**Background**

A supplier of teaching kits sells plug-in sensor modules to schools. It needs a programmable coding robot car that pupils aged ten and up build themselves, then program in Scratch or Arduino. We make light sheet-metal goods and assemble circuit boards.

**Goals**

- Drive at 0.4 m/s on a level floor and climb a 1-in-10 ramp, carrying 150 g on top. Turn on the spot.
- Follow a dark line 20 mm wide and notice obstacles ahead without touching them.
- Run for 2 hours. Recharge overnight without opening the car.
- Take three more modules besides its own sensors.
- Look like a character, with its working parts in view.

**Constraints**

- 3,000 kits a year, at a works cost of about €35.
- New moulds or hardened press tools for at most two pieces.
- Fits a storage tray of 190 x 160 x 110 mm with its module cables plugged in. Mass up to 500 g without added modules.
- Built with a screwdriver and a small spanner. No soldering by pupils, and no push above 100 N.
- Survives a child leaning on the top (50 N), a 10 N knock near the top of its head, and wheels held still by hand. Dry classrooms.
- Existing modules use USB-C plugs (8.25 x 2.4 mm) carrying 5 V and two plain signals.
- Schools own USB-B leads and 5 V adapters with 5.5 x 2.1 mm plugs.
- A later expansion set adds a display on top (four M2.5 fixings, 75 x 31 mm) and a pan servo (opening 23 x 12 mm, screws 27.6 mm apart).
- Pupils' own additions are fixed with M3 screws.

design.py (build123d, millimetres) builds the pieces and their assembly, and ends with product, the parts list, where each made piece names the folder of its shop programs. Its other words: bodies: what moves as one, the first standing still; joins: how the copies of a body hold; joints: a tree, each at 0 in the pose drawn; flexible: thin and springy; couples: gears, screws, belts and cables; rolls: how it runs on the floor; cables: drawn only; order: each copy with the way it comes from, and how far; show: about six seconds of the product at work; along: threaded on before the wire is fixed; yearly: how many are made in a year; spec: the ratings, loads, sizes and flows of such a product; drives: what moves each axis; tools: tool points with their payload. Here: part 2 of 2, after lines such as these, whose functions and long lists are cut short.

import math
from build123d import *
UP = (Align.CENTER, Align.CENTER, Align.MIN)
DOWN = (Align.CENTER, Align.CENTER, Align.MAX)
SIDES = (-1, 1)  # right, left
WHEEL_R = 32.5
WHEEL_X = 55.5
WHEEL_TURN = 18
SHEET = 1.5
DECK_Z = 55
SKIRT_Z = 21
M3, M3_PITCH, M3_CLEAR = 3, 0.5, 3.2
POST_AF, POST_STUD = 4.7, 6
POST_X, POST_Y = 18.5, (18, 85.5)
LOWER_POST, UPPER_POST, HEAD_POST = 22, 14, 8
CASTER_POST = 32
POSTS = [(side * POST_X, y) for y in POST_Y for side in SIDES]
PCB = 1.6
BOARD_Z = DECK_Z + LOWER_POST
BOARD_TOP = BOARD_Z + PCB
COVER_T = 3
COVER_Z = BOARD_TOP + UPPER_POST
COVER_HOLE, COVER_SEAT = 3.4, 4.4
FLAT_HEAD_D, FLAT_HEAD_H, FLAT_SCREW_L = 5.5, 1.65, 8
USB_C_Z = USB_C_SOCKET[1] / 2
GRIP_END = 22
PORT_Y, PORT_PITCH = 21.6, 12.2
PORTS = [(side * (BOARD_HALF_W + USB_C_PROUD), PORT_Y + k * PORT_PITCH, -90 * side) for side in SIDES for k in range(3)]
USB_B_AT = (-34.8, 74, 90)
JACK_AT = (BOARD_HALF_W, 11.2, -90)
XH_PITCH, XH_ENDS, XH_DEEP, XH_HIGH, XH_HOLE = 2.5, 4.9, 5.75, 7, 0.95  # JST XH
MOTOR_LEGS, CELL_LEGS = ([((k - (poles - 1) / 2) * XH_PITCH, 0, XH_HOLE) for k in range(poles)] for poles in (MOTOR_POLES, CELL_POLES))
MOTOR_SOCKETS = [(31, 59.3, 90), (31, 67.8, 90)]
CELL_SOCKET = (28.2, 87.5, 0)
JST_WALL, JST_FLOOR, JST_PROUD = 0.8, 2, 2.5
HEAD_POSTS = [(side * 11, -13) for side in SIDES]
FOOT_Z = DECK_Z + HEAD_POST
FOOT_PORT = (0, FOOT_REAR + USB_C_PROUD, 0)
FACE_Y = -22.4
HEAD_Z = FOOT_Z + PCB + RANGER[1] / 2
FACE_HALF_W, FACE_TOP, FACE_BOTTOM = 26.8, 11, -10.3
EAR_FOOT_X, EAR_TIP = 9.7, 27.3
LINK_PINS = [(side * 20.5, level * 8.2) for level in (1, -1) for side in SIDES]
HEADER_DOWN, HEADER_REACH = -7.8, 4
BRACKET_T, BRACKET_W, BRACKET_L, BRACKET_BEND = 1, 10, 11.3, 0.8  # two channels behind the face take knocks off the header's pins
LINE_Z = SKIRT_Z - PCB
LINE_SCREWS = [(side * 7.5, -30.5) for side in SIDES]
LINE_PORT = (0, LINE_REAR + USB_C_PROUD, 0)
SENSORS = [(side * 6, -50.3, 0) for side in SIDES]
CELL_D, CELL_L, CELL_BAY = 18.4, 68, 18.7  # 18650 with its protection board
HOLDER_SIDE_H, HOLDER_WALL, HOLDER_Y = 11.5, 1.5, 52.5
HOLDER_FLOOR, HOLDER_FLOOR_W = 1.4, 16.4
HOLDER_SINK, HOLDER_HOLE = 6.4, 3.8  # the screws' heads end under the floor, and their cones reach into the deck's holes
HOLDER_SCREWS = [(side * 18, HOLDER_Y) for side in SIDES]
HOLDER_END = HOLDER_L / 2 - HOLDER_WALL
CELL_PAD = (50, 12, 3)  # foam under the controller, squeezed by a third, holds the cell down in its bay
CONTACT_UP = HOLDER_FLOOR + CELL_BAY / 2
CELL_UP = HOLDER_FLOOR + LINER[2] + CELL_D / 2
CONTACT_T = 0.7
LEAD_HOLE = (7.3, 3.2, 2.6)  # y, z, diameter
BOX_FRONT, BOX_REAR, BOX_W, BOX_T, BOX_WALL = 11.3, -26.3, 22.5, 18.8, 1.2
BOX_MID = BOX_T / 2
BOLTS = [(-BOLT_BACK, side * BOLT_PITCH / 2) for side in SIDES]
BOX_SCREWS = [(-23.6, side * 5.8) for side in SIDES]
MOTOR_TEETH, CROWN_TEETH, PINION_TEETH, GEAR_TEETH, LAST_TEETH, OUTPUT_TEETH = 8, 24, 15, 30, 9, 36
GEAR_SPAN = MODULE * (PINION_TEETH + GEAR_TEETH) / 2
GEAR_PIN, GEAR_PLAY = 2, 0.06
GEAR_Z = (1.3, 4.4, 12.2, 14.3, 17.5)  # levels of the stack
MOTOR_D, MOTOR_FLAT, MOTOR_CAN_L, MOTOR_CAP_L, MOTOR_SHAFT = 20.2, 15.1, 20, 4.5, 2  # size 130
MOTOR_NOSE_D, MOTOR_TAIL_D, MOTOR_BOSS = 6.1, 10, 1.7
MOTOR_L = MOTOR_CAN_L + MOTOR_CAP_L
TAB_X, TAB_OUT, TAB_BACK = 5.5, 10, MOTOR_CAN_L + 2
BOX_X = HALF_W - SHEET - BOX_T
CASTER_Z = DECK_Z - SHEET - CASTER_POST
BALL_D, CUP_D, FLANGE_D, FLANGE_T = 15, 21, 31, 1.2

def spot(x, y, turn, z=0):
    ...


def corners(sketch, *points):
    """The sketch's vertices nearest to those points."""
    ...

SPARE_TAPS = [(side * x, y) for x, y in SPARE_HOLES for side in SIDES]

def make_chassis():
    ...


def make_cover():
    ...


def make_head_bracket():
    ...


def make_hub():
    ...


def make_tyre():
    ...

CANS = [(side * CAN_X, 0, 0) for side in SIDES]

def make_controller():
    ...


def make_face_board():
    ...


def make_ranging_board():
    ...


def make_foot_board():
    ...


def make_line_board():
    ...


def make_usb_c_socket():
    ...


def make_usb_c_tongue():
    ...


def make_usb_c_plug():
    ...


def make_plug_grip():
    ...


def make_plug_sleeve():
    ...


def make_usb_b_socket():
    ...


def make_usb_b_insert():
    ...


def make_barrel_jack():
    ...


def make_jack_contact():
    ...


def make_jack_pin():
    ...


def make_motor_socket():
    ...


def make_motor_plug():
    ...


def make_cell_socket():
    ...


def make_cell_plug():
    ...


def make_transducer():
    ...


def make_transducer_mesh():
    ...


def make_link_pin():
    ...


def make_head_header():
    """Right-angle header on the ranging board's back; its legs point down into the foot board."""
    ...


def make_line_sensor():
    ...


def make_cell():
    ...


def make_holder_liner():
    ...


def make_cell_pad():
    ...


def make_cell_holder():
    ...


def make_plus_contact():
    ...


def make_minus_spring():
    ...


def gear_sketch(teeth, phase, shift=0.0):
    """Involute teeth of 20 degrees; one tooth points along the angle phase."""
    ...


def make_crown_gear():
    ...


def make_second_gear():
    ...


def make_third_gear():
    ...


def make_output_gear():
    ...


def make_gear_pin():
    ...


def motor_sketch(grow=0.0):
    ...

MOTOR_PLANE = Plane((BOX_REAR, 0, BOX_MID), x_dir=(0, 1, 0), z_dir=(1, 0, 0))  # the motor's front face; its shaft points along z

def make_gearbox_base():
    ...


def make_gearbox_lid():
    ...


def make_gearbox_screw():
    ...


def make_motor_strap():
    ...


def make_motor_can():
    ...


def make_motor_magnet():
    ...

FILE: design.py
def make_motor_end_cap():
    with BuildPart() as cap:
        extrude(Pos(0, 0, -MOTOR_CAN_L) * motor_sketch(), amount=-MOTOR_CAP_L)
        extrude(Pos(0, 0, -MOTOR_CAN_L) * motor_sketch(-1.2), amount=1.2 - MOTOR_CAP_L, mode=Mode.SUBTRACT)
        with Locations((0, 0, -MOTOR_L)):  # rear bush
            Cylinder(MOTOR_TAIL_D / 2, MOTOR_BOSS, align=DOWN)
        Hole((MOTOR_SHAFT + GEAR_PLAY) / 2)
        with Locations(*[(side * TAB_X, -MOTOR_FLAT / 2, -TAB_BACK) for side in SIDES]):
            Box(0.3, 4, 2, mode=Mode.SUBTRACT)
    return cap.part


def make_motor_brush():
    """A solder tab with its leaf, which bears on the commutator."""
    with BuildPart() as brush:
        with BuildSketch():
            Polygon((TAB_X - 0.15, -TAB_OUT), (TAB_X + 0.15, -TAB_OUT), (TAB_X + 0.15, -5), (1.95, -1), (1.95, 1), (1.75, 1), (1.75, -1.1), (TAB_X - 0.15, -5.1), align=None)
        extrude(amount=1, both=True)
        with Locations(Plane((TAB_X, 1.1 - TAB_OUT, 0), z_dir=(1, 0, 0))):
            Hole(0.5)
    return brush.part


def make_motor_rotor():
    with BuildPart() as rotor:
        with Locations((0, 0, 10)):
            Cylinder(MOTOR_SHAFT / 2, 38, align=DOWN)
        with BuildSketch(Plane.XY.offset(-4.5)):  # three poles
            Circle(6.3)
            Circle(5.3, mode=Mode.SUBTRACT)
            with PolarLocations(6, 3, start_angle=60):
                Rectangle(3, 2, mode=Mode.SUBTRACT)
            with PolarLocations(2.9, 3):
                Rectangle(5.8, 2)
        extrude(amount=-9)
        with Locations((0, 0, -9)), PolarLocations(3, 3):  # windings
            Box(3, 4.6, 13)
        with Locations((0, 0, -0.7)):  # thrust sleeve
            Cylinder(1.6, 3, align=DOWN)
        with Locations((0, 0, 1.3 - MOTOR_L)):  # commutator
            Cylinder(1.75, 6, align=UP)
    return rotor.part


def make_motor_pinion():
    with BuildPart() as pinion:
        extrude(Pos(0, 0, 5.5) * gear_sketch(MOTOR_TEETH, -90), amount=4.5, dir=(0, 0, 1))
        Cylinder(MOTOR_SHAFT / 2 - 0.02, 10, align=UP, mode=Mode.SUBTRACT)
    return pinion.part


# ---------------------------------------------------------------- caster and fasteners


def make_caster_housing():
    centre = BALL_D / 2 - CASTER_Z
    with BuildPart() as housing:
        with BuildSketch() as flange:
            Polygon((POST_X + 12, 0), (0, FLANGE_D / 2 + 2), (-POST_X - 12, 0), (0, -FLANGE_D / 2 - 2), align=None)
            fillet(flange.vertices().filter_by_position(Axis.X, -1, 1), FLANGE_D / 2 - 2)
            fillet(corners(flange, *[(side * (POST_X + 12), 0) for side in SIDES]), 5.5)
            with GridLocations(2 * POST_X, 0, 2, 1):
                Circle(M3_CLEAR / 2 + 0.1, mode=Mode.SUBTRACT)
        extrude(amount=-FLANGE_T)
        Cylinder(CUP_D / 2, 3.5 - centre, align=DOWN)
        fillet(housing.edges().sort_by(Axis.Z)[0], 3)
        with Locations((0, 0, centre)):
            Sphere(BALL_D / 2 + 0.05, mode=Mode.SUBTRACT)
    return housing.part


def make_caster_ball():
    with BuildPart() as ball:
        Sphere(BALL_D / 2)
    return ball.part


def post_depth(length):
    return min(POST_STUD + 2, length - 2)


def post(length, stud=True):
    """Brass hexagon post M3 with a female thread at its top, and a stud or a second female thread at its foot."""
    with BuildPart() as spacer:
        Cylinder(0.59 * POST_AF, length, align=UP)
        chamfer(spacer.edges().filter_by(GeomType.CIRCLE), 0.4)
        with BuildSketch():
            RegularPolygon(POST_AF / 2, 6, major_radius=False)
        extrude(amount=length, mode=Mode.INTERSECT)
        with Locations((0, 0, length)):
            Hole(M3 / 2, depth=post_depth(length))
        if stud:
            Cylinder(M3 / 2, POST_STUD, align=DOWN)
            chamfer(spacer.edges().group_by(Axis.Z)[0], 0.3)
        else:
            Cylinder(M3 / 2, post_depth(length), align=UP, mode=Mode.SUBTRACT)
    return spacer.part


def make_lower_post():
    return post(LOWER_POST)


def make_upper_post():
    return post(UPPER_POST)


def make_head_post():
    return post(HEAD_POST)


def make_caster_post():
    return post(CASTER_POST, stud=False)


def recessed_screw(d, head, top, length):
    """A screw with a cross recess; head is its half section above the shank."""
    recess, tip = 0.53 * d, 0.12 * d
    with BuildPart() as screw:
        with BuildSketch(Plane.XZ):
            Polygon((0, -length), (d / 2 - tip, -length), (d / 2, tip - length), *head, (0, top), align=None)
        revolve(axis=Axis.Z)
        with BuildSketch(Plane.XZ, Plane.YZ):
            Polygon((-recess, top), (-d / 6, top - recess), (d / 6, top - recess), (recess, top), align=None)
        extrude(amount=tip, both=True, mode=Mode.SUBTRACT)
    return screw.part


def pan_screw(length):
    return recessed_screw(M3, [(M3 / 2, 0), (2.8, 0), (2.8, 1.1), (2.4, 1.9), (1.6, 2.4)], 2.4, length)


def flat_screw():
    cone_top = (FLAT_HEAD_D - M3) / 2 - FLAT_HEAD_H
    return recessed_screw(M3, [(M3 / 2, -FLAT_HEAD_H), (FLAT_HEAD_D / 2, cone_top), (FLAT_HEAD_D / 2, 0)], 0, FLAT_SCREW_L)


def make_motor_bolt():
    return pan_screw(25)


def make_pan_screw():
    return pan_screw(8)


def make_short_screw():
    return pan_screw(6)


def make_cover_screw():
    return flat_screw()


def make_holder_screw():
    return flat_screw()


def hex_nut(d, flats, high, collar=0):
    with BuildPart() as nut:
        Cylinder(0.58 * flats, high, align=UP)
        chamfer(nut.edges().filter_by(GeomType.CIRCLE), 0.07 * flats)
        with BuildSketch():
            RegularPolygon(flats / 2, 6, major_radius=False)
        extrude(amount=high, mode=Mode.INTERSECT)
        if collar:  # holds the nylon ring
            with Locations((0, 0, high)):
                Cone(0.47 * flats, 0.4 * flats, collar, align=UP)
        Hole(d / 2)
    return nut.part


def make_lock_nut():
    return hex_nut(M3, 5.5, 2.4, collar=1.6)


def make_jam_nut():
    return hex_nut(M3, 5.5, 2.4)


# ---------------------------------------------------------------- places

FLIP = Rot(180, 0, 0)
GEARBOXES = [Plane((side * BOX_X, 0, WHEEL_R), x_dir=(0, -1, 0), z_dir=(side, 0, 0)).location for side in SIDES]
MOTORS = [box * MOTOR_PLANE.location for box in GEARBOXES]
WHEELS = [box * spot(0, 0, WHEEL_TURN, WHEEL_X - BOX_X) for box in GEARBOXES]
FACE = Location((0, FACE_Y, HEAD_Z), (90, 0, 0))
RANGING = FACE * Pos(0, 0, -PCB)
USB_C_PLACES = [spot(*port, BOARD_TOP) for port in PORTS] + [spot(*FOOT_PORT, FOOT_Z + PCB), spot(*LINE_PORT, SKIRT_Z)]
PLUGGED = [USB_C_PLACES[k] for k in (0, 3, 6, 7)]  # front right port, front left port, head, line sensor
HOLDER = Pos(0, HOLDER_Y, DECK_Z)
HOLDER_SCREW_Z = DECK_Z + HOLDER_FLOOR + FLAT_HEAD_H - (HOLDER_SINK - M3) / 2
COVER_SCREW_Z = COVER_Z + COVER_T + FLAT_HEAD_H - (COVER_SEAT - M3) / 2

if __name__ == "__main__":
    hub, tyre, gear_pin, gearbox_screw = make_hub(), make_tyre(), make_gear_pin(), make_gearbox_screw()
    gearbox_base, gearbox_lid, strap = make_gearbox_base(), make_gearbox_lid(), make_motor_strap()
    crown_gear, second_gear, third_gear, output_gear = make_crown_gear(), make_second_gear(), make_third_gear(), make_output_gear()
    can, magnet, end_cap, brush, rotor, pinion = make_motor_can(), make_motor_magnet(), make_motor_end_cap(), make_motor_brush(), make_motor_rotor(), make_motor_pinion()
    bolt, pan, cover_screw, holder_screw = make_motor_bolt(), make_pan_screw(), make_cover_screw(), make_holder_screw()
    short_screw, lock_nut, jam_nut, bracket = make_short_screw(), make_lock_nut(), make_jam_nut(), make_head_bracket()
    lower_post, upper_post, head_post, caster_post = make_lower_post(), make_upper_post(), make_head_post(), make_caster_post()
    socket, tongue, plug, grip, sleeve = make_usb_c_socket(), make_usb_c_tongue(), make_usb_c_plug(), make_plug_grip(), make_plug_sleeve()
    motor_socket, motor_plug = make_motor_socket(), make_motor_plug()
    transducer, mesh, link_pin, line_sensor = make_transducer(), make_transducer_mesh(), make_link_pin(), make_line_sensor()
    assembly = Compound(children=[
        Location() * make_chassis(),  # Chassis-1
        *[place * hub for place in WHEELS],  # Hub
        *[place * tyre for place in WHEELS],  # Tyre
        *[box * gearbox_base for box in GEARBOXES],  # Gearbox base
        *[box * gearbox_lid for box in GEARBOXES],  # Gearbox lid
        *[box * Pos(x, y) * gearbox_screw for box in GEARBOXES for x, y in BOX_SCREWS],  # Gearbox screw
        *[box * Pos(x, 0) * gear_pin for box in GEARBOXES for x in (0, -GEAR_SPAN)],  # Gear pin
        *[box * Pos(-GEAR_SPAN, 0) * crown_gear for box in GEARBOXES],  # Crown gear
        *[box * second_gear for box in GEARBOXES],  # Second gear
        *[box * Pos(-GEAR_SPAN, 0) * third_gear for box in GEARBOXES],  # Third gear
        *[box * output_gear for box in GEARBOXES],  # Output gear
        *[box * strap for box in GEARBOXES],  # Motor strap
        *[motor * can for motor in MOTORS],  # Motor can
        *[motor * Rot(0, 0, turn) * magnet for motor in MOTORS for turn in (0, 180)],  # Motor magnet
        *[motor * end_cap for motor in MOTORS],  # Motor end cap
        *[motor * Pos(0, 0, -TAB_BACK) * Rot(0, turn, 0) * brush for motor in MOTORS for turn in (0, 180)],  # Motor brush
        *[motor * rotor for motor in MOTORS],  # Motor rotor
        *[motor * pinion for motor in MOTORS],  # Motor pinion
        *[box * Pos(x, y, BOX_T + SHEET) * bolt for box in GEARBOXES for x, y in BOLTS],  # Motor bolt
        *[box * Pos(x, y) * FLIP * lock_nut for box in GEARBOXES for x, y in BOLTS],  # Lock nut
        *[Pos(x, y, DECK_Z - SHEET) * FLIP * lock_nut for x, y in HEAD_POSTS + HOLDER_SCREWS],  # Lock nut
        *[Pos(x, y, DECK_Z - SHEET) * FLIP * jam_nut for x, y in POSTS[:2]],  # Jam nut
        *[Pos(x, y, DECK_Z) * lower_post for x, y in POSTS],  # Lower post
        *[Pos(x, y, BOARD_TOP) * upper_post for x, y in POSTS],  # Upper post
        *[Pos(x, y, DECK_Z) * head_post for x, y in HEAD_POSTS],  # Head post
        *[Pos(x, y, CASTER_Z) * caster_post for x, y in POSTS[2:]],  # Caster post
        Pos(0, POST_Y[1], CASTER_Z) * make_caster_housing(),  # Caster housing-1
        Pos(0, POST_Y[1], BALL_D / 2) * make_caster_ball(),  # Caster ball-1
        *[Pos(x, y, CASTER_Z - FLANGE_T) * FLIP * pan for x, y in POSTS[2:]],  # Pan screw
        *[Pos(x, y, FOOT_Z + PCB + BRACKET_T) * pan for x, y in HEAD_POSTS],  # Pan screw
        *[Pos(x, y, LINE_Z) * FLIP * short_screw for x, y in LINE_SCREWS],  # Short screw
        *[Pos(x, y, COVER_SCREW_Z) * cover_screw for x, y in POSTS],  # Cover screw
        *[Pos(x, y, HOLDER_SCREW_Z) * holder_screw for x, y in HOLDER_SCREWS],  # Holder screw
        HOLDER * make_cell_holder(),  # Cell holder-1
        HOLDER * Location((HOLDER_END, 0, CONTACT_UP), (0, -90, 0)) * make_plus_contact(),  # Plus contact-1
        HOLDER * Location((-HOLDER_END, 0, CONTACT_UP), (0, 90, 0)) * make_minus_spring(),  # Minus spring-1
        HOLDER * Pos(0, 0, HOLDER_FLOOR) * make_holder_liner(),  # Holder liner-1
        HOLDER * Location((HOLDER_END - CONTACT_T - CELL_L, 0, CELL_UP), (0, 90, 0)) * make_cell(),  # Cell-1
        Pos(0, 0, BOARD_Z) * make_controller(),  # Controller-1
        Pos(0, HOLDER_Y, BOARD_Z - CELL_PAD[2]) * make_cell_pad(),  # Cell pad-1
        Pos(0, 0, COVER_Z) * make_cover(),  # Cover-1
        *[place * socket for place in USB_C_PLACES],  # USB-C socket
        *[place * tongue for place in USB_C_PLACES],  # USB-C tongue
        *[place * plug for place in PLUGGED],  # USB-C plug
        *[place * grip for place in PLUGGED],  # Plug grip
        *[place * sleeve for place in PLUGGED],  # Plug sleeve
        spot(*USB_B_AT, BOARD_TOP) * make_usb_b_socket(),  # USB-B socket-1
        spot(*USB_B_AT, BOARD_TOP) * make_usb_b_insert(),  # USB-B insert-1
        spot(*JACK_AT, BOARD_TOP) * make_barrel_jack(),  # Barrel jack-1
        spot(*JACK_AT, BOARD_TOP) * make_jack_contact(),  # Jack contact-1
        spot(*JACK_AT, BOARD_TOP) * make_jack_pin(),  # Jack pin-1
        *[spot(*place, BOARD_TOP) * motor_socket for place in MOTOR_SOCKETS],  # Motor socket
        *[spot(*place, BOARD_TOP) * motor_plug for place in MOTOR_SOCKETS],  # Motor plug
        spot(*CELL_SOCKET, BOARD_TOP) * make_cell_socket(),  # Cell socket-1
        spot(*CELL_SOCKET, BOARD_TOP) * make_cell_plug(),  # Cell plug-1
        FACE * make_face_board(),  # Face board-1
        RANGING * make_ranging_board(),  # Ranging board-1
        Pos(0, 0, FOOT_Z) * make_foot_board(),  # Foot board-1
        *[Pos(x, FACE_Y + PCB, FOOT_Z + PCB) * bracket for x, y in HEAD_POSTS],  # Head bracket
        *[FACE * spot(*place) * transducer for place in CANS],  # Transducer
        *[FACE * spot(*place) * mesh for place in CANS],  # Transducer mesh
        *[FACE * Pos(x, y) * link_pin for x, y in LINK_PINS],  # Link pin
        RANGING * Pos(0, HEADER_DOWN) * make_head_header(),  # Head header-1
        Pos(0, 0, LINE_Z) * make_line_board(),  # Line board-1
        *[spot(*place, LINE_Z) * FLIP * line_sensor for place in SENSORS],  # Line sensor
    ])


# ---------------------------------------------------------------- product

RATIO = CROWN_TEETH / MOTOR_TEETH * (GEAR_TEETH / PINION_TEETH) ** 2 * OUTPUT_TEETH / LAST_TEETH
GEARMOTOR = f"TT gear motor 1:{RATIO:.0f}, DC 3-6 V, 200 rpm, 1 A at stall, shaft on one side, with leads"
HOLDER_UNIT = "battery holder 1 x 18650, 3.7 V 3 A, with leads"
JACK_UNIT = "DC barrel socket DC-005, 5.5 x 2.1, for boards, 2 A"
MODULE_CABLE = "USB-C module cable, 5 V 3 A"
HANDS = {"right": 1, "left": 2}
MODULE_CABLE_D, LEAD_D = 3, 1.2


def copies(name, *numbers):
    return [f"{name}-{n}" for n in numbers]


def bought(name, material, finish, grams, **more):
    return {"bought": name, "material": material, "finish": finish, "grams": grams, **more}


def thread(male, start, end, at=(0, 0)):
    return {"male": male, "d": M3, "pitch": M3_PITCH, "from": [*at, start], "to": [*at, end]}


def bought_post(length, grams, finish, stud=True):
    foot = thread(True, 0, -POST_STUD) if stud else thread(False, 0, post_depth(length))
    name = f"hexagon standoff M3 x {length}{' + 6, male-female' if stud else ', female-female'}, {POST_AF} across flats, brass"
    return bought(name, "brass", finish, grams, threads=[thread(False, length, length - post_depth(length)), foot])


def gearmotor_copies(n):
    single = ("Gearbox base", "Gearbox lid", "Crown gear", "Second gear", "Third gear", "Output gear", "Motor strap", "Motor can", "Motor end cap", "Motor rotor", "Motor pinion")
    paired = ("Gearbox screw", "Gear pin", "Motor magnet", "Motor brush")
    return [f"{name}-{n}" for name in single] + [copy for name in paired for copy in copies(name, 2 * n - 1, 2 * n)]


def hinge(name, at, axis):
    return {"name": name, "type": "hinge", "on": "frame", "moves": name, "at": at, "axis": axis}


def put(what, way, travel):
    return {"put": what, "from": way, "travel": travel}


def plug_copies(n):
    return [f"USB-C plug-{n}", f"Plug grip-{n}", f"Plug sleeve-{n}"]


def socket_copies(n):
    return [f"USB-C socket-{n}", f"USB-C tongue-{n}"]


def cable(d, finish, *stations):
    """Stations are (point, direction), all on the frame."""
    return {"d": d, "finish": finish, "through": [["frame", list(point), list(way)] for point, way in stations]}


ABOVE, BELOW, AHEAD, BEHIND, LEFT, RIGHT = [0, 0, 1], [0, 0, -1], [0, -1, 0], [0, 1, 0], [1, 0, 0], [-1, 0, 0]
LOOP_R, LEAD_R = 10, 3.8
LANE_Y, LANE_PITCH = 36.3, 1.6  # the motor leads lie side by side ahead of the holder
PLUG_ENDS = [tuple((place * Pos(0, GRIP_END, USB_C_Z)).position) for place in PLUGGED]
COLOURS = {1: "red plastic", -1: "black plastic"}


def port_loop(side):
    """A module cable leaves its plug and turns down, then back toward the deck."""
    x, y, z = PLUG_ENDS[side > 0]
    return [((x, y, z), (side, 0, 0)), ((x + side * LOOP_R, y, z - LOOP_R), BELOW)]


def line_cable():
    lying, y = DECK_Z + MODULE_CABLE_D / 2 + 0.2, PORT_Y + 2
    return cable(MODULE_CABLE_D, "white plastic", *port_loop(-1), ((-61.5, 23, 60.8), (1, 0.15, -0.4)), ((-42, y, lying), LEFT), ((-7, y, lying + 0.4), LEFT),
                 ((3, y, lying - 9.6), BELOW), ((0, y, 35), BELOW), (PLUG_ENDS[3], AHEAD))


def head_cable():
    return cable(MODULE_CABLE_D, "white plastic", *port_loop(1), ((58, 24, 60), (-1, 0.25, 0)), ((14, 32, 64), RIGHT), (PLUG_ENDS[2], AHEAD))


def motor_lead(n, pole):
    """From the plug out under the cover, down past the controller, along the holder and through the centre slot to the motor's tab."""
    side, place = SIDES[n], MOTOR_SOCKETS[n]
    x, y, top = (spot(*place, BOARD_TOP) * Pos(pole * MOTOR_LEGS[0][0], 0, XH_HIGH + JST_PROUD)).position
    lane, lying = LANE_Y + LANE_PITCH * (2 * n - pole / 2), DECK_Z + LEAD_D
    tab = tuple((MOTORS[n] * Pos(pole * side * TAB_X, -TAB_OUT, -TAB_BACK)).position)
    return cable(LEAD_D, COLOURS[pole], ((x, y, top), ABOVE), ((x + LEAD_R, y, top + LEAD_R), LEFT), ((41, y - 1, top + LEAD_R), (1, -0.2, 0)), ((49, y - 6, top - 6), (0, -0.3, -1)),
                 ((45, lane + 3 + 2 * n, lying + 6), (-0.6, -0.5, -0.6)), ((32, lane, lying), RIGHT), ((5.5, lane, lying), RIGHT), ((0, lane, lying - 5.5), BELOW), (tab, (side, 0, 0)))


def cell_lead(pole):
    """From the holder's end round its left side, and over the controller's rear edge into the plug."""
    x, y, top = (spot(*CELL_SOCKET, BOARD_TOP) * Pos(pole * CELL_LEGS[0][0], 0, XH_HIGH + JST_PROUD)).position
    start = (pole * HOLDER_END, HOLDER_Y + pole * LEAD_HOLE[0], DECK_Z + LEAD_HOLE[1])
    leaving = [(start, (pole, 0, 0)), ((start[0] + pole * 2, *start[1:]), (pole, 0, 0)), ((start[0] + pole * 6.5, start[1] + pole * 4.5, start[2] - 1), (0, pole, 0))]
    crossing = [((-36, 36, DECK_Z + 1), (1, -0.2, 0)), ((-15, 31.5, DECK_Z + 1), LEFT), ((12, 36, DECK_Z + 4), (1, 0.1, 0)), ((33, 38, DECK_Z + 6), LEFT), ((42, 47, DECK_Z + 6), BEHIND), ((42, 66, DECK_Z + 5), BEHIND)]
    return cable(LEAD_D, COLOURS[pole], *leaving, *(crossing if pole < 0 else []), ((x, y + 2 * LEAD_R, BOARD_Z - 3), ABOVE), ((x, y + 2 * LEAD_R, top), ABOVE),
                 ((x, y + LEAD_R, top + LEAD_R), AHEAD), ((x, y, top), BELOW))


product = {
    "name": "Two-wheel coding robot car",
    "yearly": 3000,
    "pieces": {
        "Chassis": {"folder": "chassis", "material": "aluminium 5052-H32", "finish": "#dc2f5a anodised aluminium",
                    "threads": [*[thread(False, DECK_Z, DECK_Z - SHEET, at=place) for place in SPARE_TAPS + POSTS], *[thread(False, SKIRT_Z, SKIRT_Z + SHEET, at=place) for place in LINE_SCREWS]]},
        "Hub": {"folder": "hub", "material": "ABS", "finish": "white plastic"},
        "Tyre": {"folder": "tyre", "material": "rubber NR", "finish": "black rubber"},
        "Cover": {"folder": "cover", "material": "acrylic", "finish": "clear"},
        "Head bracket": {"folder": "head_bracket", "material": "brass C260", "finish": "tin"},
        "Cell pad": {"folder": "cell_pad", "material": "foam", "finish": "black rubber"},
        "Holder liner": {"folder": "holder_liner", "material": "PET", "finish": "black plastic", "flexible": True},
        "Controller": {"folder": "controller", "material": "FR4", "finish": "black plastic"},
        "Face board": {"folder": "face_board", "material": "FR4", "finish": "black plastic"},
        "Ranging board": {"folder": "ranging_board", "material": "FR4", "finish": "black plastic"},
        "Foot board": {"folder": "foot_board", "material": "FR4", "finish": "black plastic"},
        "Line board": {"folder": "line_board", "material": "FR4", "finish": "black plastic"},
        "Gearbox base": bought(GEARMOTOR, "ABS", "yellow plastic", 4),
        "Gearbox lid": bought(GEARMOTOR, "ABS", "yellow plastic", 3.9),
        "Gearbox screw": bought(GEARMOTOR, "steel", "zinc steel", 0.4),
        "Gear pin": bought(GEARMOTOR, "hardened steel", "steel", 0.4),
        "Crown gear": bought(GEARMOTOR, "acetal (POM)", "white plastic", 0.6),
        "Second gear": bought(GEARMOTOR, "acetal (POM)", "white plastic", 1),
        "Third gear": bought(GEARMOTOR, "acetal (POM)", "white plastic", 0.5),
        "Output gear": bought(GEARMOTOR, "acetal (POM)", "white plastic", 1.2),
        "Motor strap": bought(GEARMOTOR, "PC", "clear", 0.4, flexible=True),
        "Motor can": bought(GEARMOTOR, "steel", "zinc steel", 5.5),

        "Motor magnet": bought(GEARMOTOR, "ferrite", "dark grey plastic", 2),
        "Motor end cap": bought(GEARMOTOR, "PA6", "white plastic", 0.7),
        "Motor brush": bought(GEARMOTOR, "phosphor bronze", "brass", 0.05, flexible=True),
        "Motor rotor": bought(GEARMOTOR, "steel and copper", "copper", 6),
        "Motor pinion": bought(GEARMOTOR, "acetal (POM)", "white plastic", 0.1),
        "Motor bolt": {"bought": "ISO7045 M3x25"},
        "Lock nut": {"bought": "ISO10511 M3"},
        "Jam nut": {"bought": "ISO4032 M3"},
        "Short screw": {"bought": "ISO7045 M3x6"},
        "Pan screw": {"bought": "ISO7045 M3x8"},
        "Cover screw": bought("countersunk screw with cross recess, ISO 7046, M3 x 8", "steel", "nickel", 0.45, threads=[thread(True, -FLAT_HEAD_H, -FLAT_SCREW_L)]),
        "Holder screw": bought("countersunk screw with cross recess, ISO 7046, M3 x 8, zinc plated", "steel", "zinc steel", 0.45, threads=[thread(True, -FLAT_HEAD_H, -FLAT_SCREW_L)]),
        "Lower post": bought_post(LOWER_POST, 3.5, "nickel"),
        "Upper post": bought_post(UPPER_POST, 2.2, "brass"),
        "Head post": bought_post(HEAD_POST, 1.3, "nickel"),
        "Caster post": bought_post(CASTER_POST, 4.3, "brass", stud=False),
        "Caster housing": bought("ball castor 15, two-hole flange, steel ball", "steel", "zinc steel", 18),
        "Caster ball": bought("ball castor 15, two-hole flange, steel ball", "bearing steel", "chrome", 13.8),
        "Cell holder": bought(HOLDER_UNIT, "PP", "black plastic", 6.8),
        "Plus contact": bought(HOLDER_UNIT, "steel, nickel plated", "nickel", 0.3),
        "Minus spring": bought(HOLDER_UNIT, "spring steel, nickel plated", "nickel", 0.4, flexible=True),
        "Cell": bought("lithium-ion cell 18650, 3.7 V 2200 mAh, with protection circuit", "steel", "#1450c8 plastic", 45),
        "USB-C socket": bought("USB-C socket, 16 pins, for boards, 3 A", "brass, nickel plated", "nickel", 0.6),
        "USB-C tongue": bought("USB-C socket, 16 pins, for boards, 3 A", "PBT-GF30", "black plastic", 0.1),
        "USB-C plug": bought(MODULE_CABLE, "stainless steel 304", "nickel", 0.4),
        "Plug grip": bought(MODULE_CABLE, "PVC", "white plastic", 2.5),
        "Plug sleeve": bought(MODULE_CABLE, "aluminium", "#3cb4f0 paint", 0.5),
        "USB-B socket": bought("USB-B socket, right-angle, for boards", "brass, nickel plated", "nickel", 2.2),
        "USB-B insert": bought("USB-B socket, right-angle, for boards", "PBT-GF30", "white plastic", 1.2),
        "Barrel jack": bought(JACK_UNIT, "PBT-GF30 with tinned brass legs", "black plastic", 1.2),
        "Jack contact": bought(JACK_UNIT, "brass", "nickel", 0.1),
        "Jack pin": bought(JACK_UNIT, "brass", "nickel", 0.2),
        "Motor socket": bought("JST XH socket, 2 poles, 3 A", "PA6 with tinned brass pins", "white plastic", 0.3),
        "Motor plug": bought("JST XH plug, 2 poles, 3 A, crimped on the motor's leads", "PA6", "white plastic", 1.2),
        "Cell socket": bought("JST XH socket, 3 poles, 3 A", "PA6 with tinned brass pins", "white plastic", 0.4),
        "Cell plug": bought("JST XH plug, 3 poles, 3 A, crimped on the holder's leads", "PA6", "white plastic", 1.3),
        "Transducer": bought("ultrasonic transducer 16 mm, 40 kHz", "aluminium with tinned brass pins", "aluminium", 1.9),
        "Transducer mesh": bought("ultrasonic transducer 16 mm, 40 kHz", "steel", "#26262a paint", 0.1),
        "Link pin": bought("solder pin 0.7 x 5.2", "brass, tinned", "tin", 0.02),
        "Head header": bought("pin header 1x4, 2.54 mm pitch, right-angle", "PBT-GF30 with tinned brass pins", "black plastic", 0.3),
        "Line sensor": bought("reflective infrared sensor ITR9909", "PBT-GF30 with tinned copper legs", "black plastic", 0.35),
    },
    "bodies": {
        "frame": ["Chassis-1"],
        **{f"{hand} {body}": [f"{name}-{n}" for name in names] for hand, n in HANDS.items() for body, names in (
            ("wheel", ("Output gear", "Hub", "Tyre")), ("third gear", ("Third gear",)), ("second gear", ("Second gear",)),
            ("crown gear", ("Crown gear",)), ("rotor", ("Motor rotor", "Motor pinion")))},
        "caster": ["Caster ball-1"],
    },
    "joins": [
        *[[f"Hub-{n}", f"Output gear-{n}", "press"] for n in HANDS.values()],
        *[[f"Hub-{n}", f"Tyre-{n}", "press"] for n in HANDS.values()],  # the tyre is stretched over the rim's band and grips by its own tension
        ["Cell pad-1", "Controller-1", "glue"],  # the foam is self-adhesive
        *[[copy, "Controller-1", "solder"] for copy in (*copies("USB-C socket", *range(1, 7)), "USB-B socket-1", "Barrel jack-1", *copies("Motor socket", 1, 2), "Cell socket-1")],
        ["USB-C socket-7", "Foot board-1", "solder"],
        ["Head header-1", "Foot board-1", "solder"],
        *[[copy, "Line board-1", "solder"] for copy in ("USB-C socket-8", *copies("Line sensor", 1, 2))],
        *[[copy, "Ranging board-1", "solder"] for copy in ("Head header-1", *copies("Transducer", 1, 2), *copies("Link pin", 1, 2, 3, 4), *copies("Head bracket", 1, 2))],
        *[[copy, "Face board-1", "solder"] for copy in copies("Link pin", 1, 2, 3, 4)],
        *[[*socket_copies(n), "crimp"] for n in range(1, len(USB_C_PLACES) + 1)],
        # The plugs are held by their spring contacts and latches, and pull out by hand
        *[[f"USB-C plug-{n}", f"USB-C tongue-{port}", "press"] for n, port in enumerate((1, 4, 7, 8), 1)],
        *[[f"Motor plug-{n}", f"Motor socket-{n}", "press"] for n in HANDS.values()],
        ["Cell plug-1", "Cell socket-1", "press"],
        ["Cell-1", "Cell holder-1", "snap"],  # it is charged in place; to change it, the cover and the controller come off
    ],
    "joints": [
        *[joint for hand, side in zip(HANDS, SIDES) for joint in (
            hinge(f"{hand} wheel", [side * WHEEL_X, 0, WHEEL_R], [1, 0, 0]),
            hinge(f"{hand} third gear", [side * (BOX_X + GEAR_Z[3]), GEAR_SPAN, WHEEL_R], [1, 0, 0]),
            hinge(f"{hand} second gear", [side * (BOX_X + GEAR_Z[1]), 0, WHEEL_R], [1, 0, 0]),
            hinge(f"{hand} crown gear", [side * (BOX_X + GEAR_Z[1]), GEAR_SPAN, WHEEL_R], [1, 0, 0]),
            hinge(f"{hand} rotor", [side * (BOX_X + BOX_MID), -BOX_REAR, WHEEL_R], [0, 1, 0]))],
        hinge("caster", [0, POST_Y[1], BALL_D / 2], [1, 0, 0]),  # the ball rolls every way; this is its axis when the car runs straight
    ],
    "couples": [
        {"follows": f"{hand} {follower}", "drive": f"{hand} {driver}", "ratio": ratio, "between": [f"{first}-{n}", f"{second}-{n}"]}
        for (hand, n), side in zip(HANDS.items(), SIDES) for follower, driver, ratio, first, second in (
            ("third gear", "wheel", -OUTPUT_TEETH / LAST_TEETH, "Third gear", "Output gear"),
            ("second gear", "third gear", -GEAR_TEETH / PINION_TEETH, "Second gear", "Third gear"),
            ("crown gear", "second gear", -GEAR_TEETH / PINION_TEETH, "Crown gear", "Second gear"),
            ("rotor", "crown gear", side * CROWN_TEETH / MOTOR_TEETH, "Motor pinion", "Crown gear"))
    ],
    # At 6 V the gearmotor runs at 200 rpm, and stalls at 1 A with 0.08 N m. From 5 V through bridge and shunt it runs at 159 rpm, and is held to 0.67 A.
    "drives": [{"joint": f"{hand} wheel", "by": [f"Motor can-{n}", f"Motor rotor-{n}"], "rated": 0.02, "peak": 0.054, "speed": 950} for hand, n in HANDS.items()],
    "rolls": {"along": AHEAD, "wheels": [["right wheel", "Tyre-1"], ["left wheel", "Tyre-2"], ["caster", "Caster ball-1"]]},
    "tools": [{"on": "Cover-1", "at": [0, sum(POST_Y) / 2, COVER_Z + COVER_T], "payload_kg": 0.15}],  # the expansion set's display and servo
    # Rails: cell, 3.7 V, 0.9 A running and 2.9 A at most, from the protected 18650 through the cell leads, a resettable fuse that holds 2 A,
    #   and a transistor that the power switch works, which is the stop;
    #   VM, 5 V, 6 W with both wheels starting, stalled or reversing, from the TPS61092 on the cell rail, which takes 2.2 A at most. With a low cell, or with the servo too, only VM sags;
    #   what the motors feed back into VM, slowing down or pushed by hand, goes into a 6.2 V Zener diode;
    #   +5V, 0.35 A for processor and modules, from an MT3608 of its own on the cell rail, or on the USB-B socket or barrel jack while a lead is in one of them;
    #   it reaches the module ports through a power switch that blocks reverse current;
    #   charging, 0.36 A from the USB-B socket or 0.86 A (3 hours) from the barrel jack, which shuts itself off above 6 V, into the TP4056, with two lamps and a thermistor over the cell.
    # Right and left motor: bridges A and B of the DRV8833 on VM, held to 0.67 A each and cut out after 2 s of stall, through a red and a black lead with a JST XH plug.
    # Pan servo of the expansion set: VM and a timer pin, on flat pins at the controller's rear edge.
    # Line sensors: two analogue signals from the line board, to port 1 (front right) through the line cable.
    # Transducers and ear lamps: ranging chip and lamp data line in the head, to port 4 (front left) through the head cable.
    # Every USB socket has a TVS array on its two signals. The CC pins have 56k to 5 V on the controller's ports, which are sources, and 5k1 to ground on head and line board
    # Buzzer, infrared lamp and receiver sit on the controller, and so does a button, 4 behind the cover's front edge and 9 below it. There are no encoders, brakes or fans.
    "cables": [line_cable(), head_cable(), *[motor_lead(n, pole) for n in (0, 1) for pole in SIDES], *[cell_lead(pole) for pole in SIDES]],
    "order": [
        {"put": ["Chassis-1"]},
        put(copies("Lower post", 1, 2, 3, 4), ABOVE, 8),
        put(copies("Jam nut", 1, 2), BELOW, 6),
        put(["Cell holder-1", "Plus contact-1", "Minus spring-1"], ABOVE, 10),
        put(copies("Holder screw", 1, 2), ABOVE, 25),
        put(copies("Lock nut", 7, 8), BELOW, 6),
        *[step for n, side in zip(HANDS.values(), SIDES) for step in (
            {"put": gearmotor_copies(n), "path": [[-side * 10, 0, 0], [0, 0, -30]]},
            put(copies("Motor bolt", 2 * n - 1, 2 * n), [side, 0, 0], 26),
            put(copies("Lock nut", 2 * n - 1, 2 * n), [-side, 0, 0], 6))],
        {"group": "line sensor", "steps": [{"put": ["Line board-1"]}, put(socket_copies(8), ABOVE, 5), put(copies("Line sensor", 1, 2), BELOW, 5)]},
        put(["@line sensor"], BELOW, 15),
        put(copies("Short screw", 1, 2), BELOW, 8),
        put(plug_copies(4), BEHIND, 8),
        put(["Holder liner-1"], ABOVE, 20),
        put(["Cell-1"], ABOVE, 20),
        put(copies("Caster post", 1, 2), BELOW, 8),
        put(["Caster housing-1", "Caster ball-1"], BELOW, 10),
        put(copies("Pan screw", 1, 2), BELOW, 10),
        put(copies("Head post", 1, 2), ABOVE, 8),
        put(copies("Lock nut", 5, 6), BELOW, 6),
        {"group": "foot", "steps": [{"put": ["Foot board-1"]}, put(socket_copies(7), ABOVE, 5)]},
        {"group": "head", "steps": [
            {"put": ["Ranging board-1"]},
            put(["Head header-1", *copies("Head bracket", 1, 2)], BEHIND, 5),
            *[put([f"Transducer-{n}", f"Transducer mesh-{n}"], AHEAD, 5) for n in (1, 2)],
            put(copies("Link pin", 1, 2, 3, 4), BEHIND, 6),
            put(["Face board-1"], AHEAD, 14),
            put(["@foot"], BELOW, 8)]},
        put(["@head"], ABOVE, 10),
        put(copies("Pan screw", 3, 4), ABOVE, 10),
        put(plug_copies(3), BEHIND, 8),
        {"group": "controller", "steps": [
            {"put": ["Controller-1"]},
            *[put(socket_copies(n), ABOVE, 5) for n in range(1, 7)],
            put(["USB-B socket-1", "USB-B insert-1"], ABOVE, 5),
            put(["Barrel jack-1", "Jack contact-1", "Jack pin-1"], ABOVE, 5),
            put([*copies("Motor socket", 1, 2), "Cell socket-1"], ABOVE, 5),
            put(["Cell pad-1"], BELOW, 5)]},
        put(["@controller"], ABOVE, 10),
        put(copies("Upper post", 1, 2, 3, 4), ABOVE, 8),
        put([*copies("Motor plug", 1, 2), "Cell plug-1"], ABOVE, 8),
        *[put(plug_copies(n), [side, 0, 0], 8) for n, side in zip((1, 2), SIDES)],
        put(["Cover-1"], ABOVE, 10),
        put(copies("Cover screw", 1, 2, 3, 4), ABOVE, 10),
        *[step for (hand, n), side in zip(HANDS.items(), SIDES) for step in (
            {"group": f"{hand} wheel", "steps": [{"put": [f"Hub-{n}"]}, put([f"Tyre-{n}"], [side, 0, 0], 16)]},
            put([f"@{hand} wheel"], [side, 0, 0], 10))],
    ],
    "show": [
        {"move": {"roll": 250}, "seconds": 2.5},
        {"light": True, "seconds": 1},
        {"move": {"roll": 0}, "seconds": 2.5},
    ],
    "spec": {"size": [126, 165, 100], "grams": 380, "volts": 3.7, "watts": 3.3, "run_hours": 2,
             "loads": [{"on": "Cover-1", "newtons": 50, "way": BELOW, "at": [0, sum(POST_Y) / 2, COVER_Z + COVER_T]},  # a child leans on it
                       {"on": "Face board-1", "newtons": 10, "way": BEHIND, "at": [FACE_HALF_W - 2, FACE_Y, HEAD_Z + EAR_TIP - 5]}]},  # a knock on an ear
}
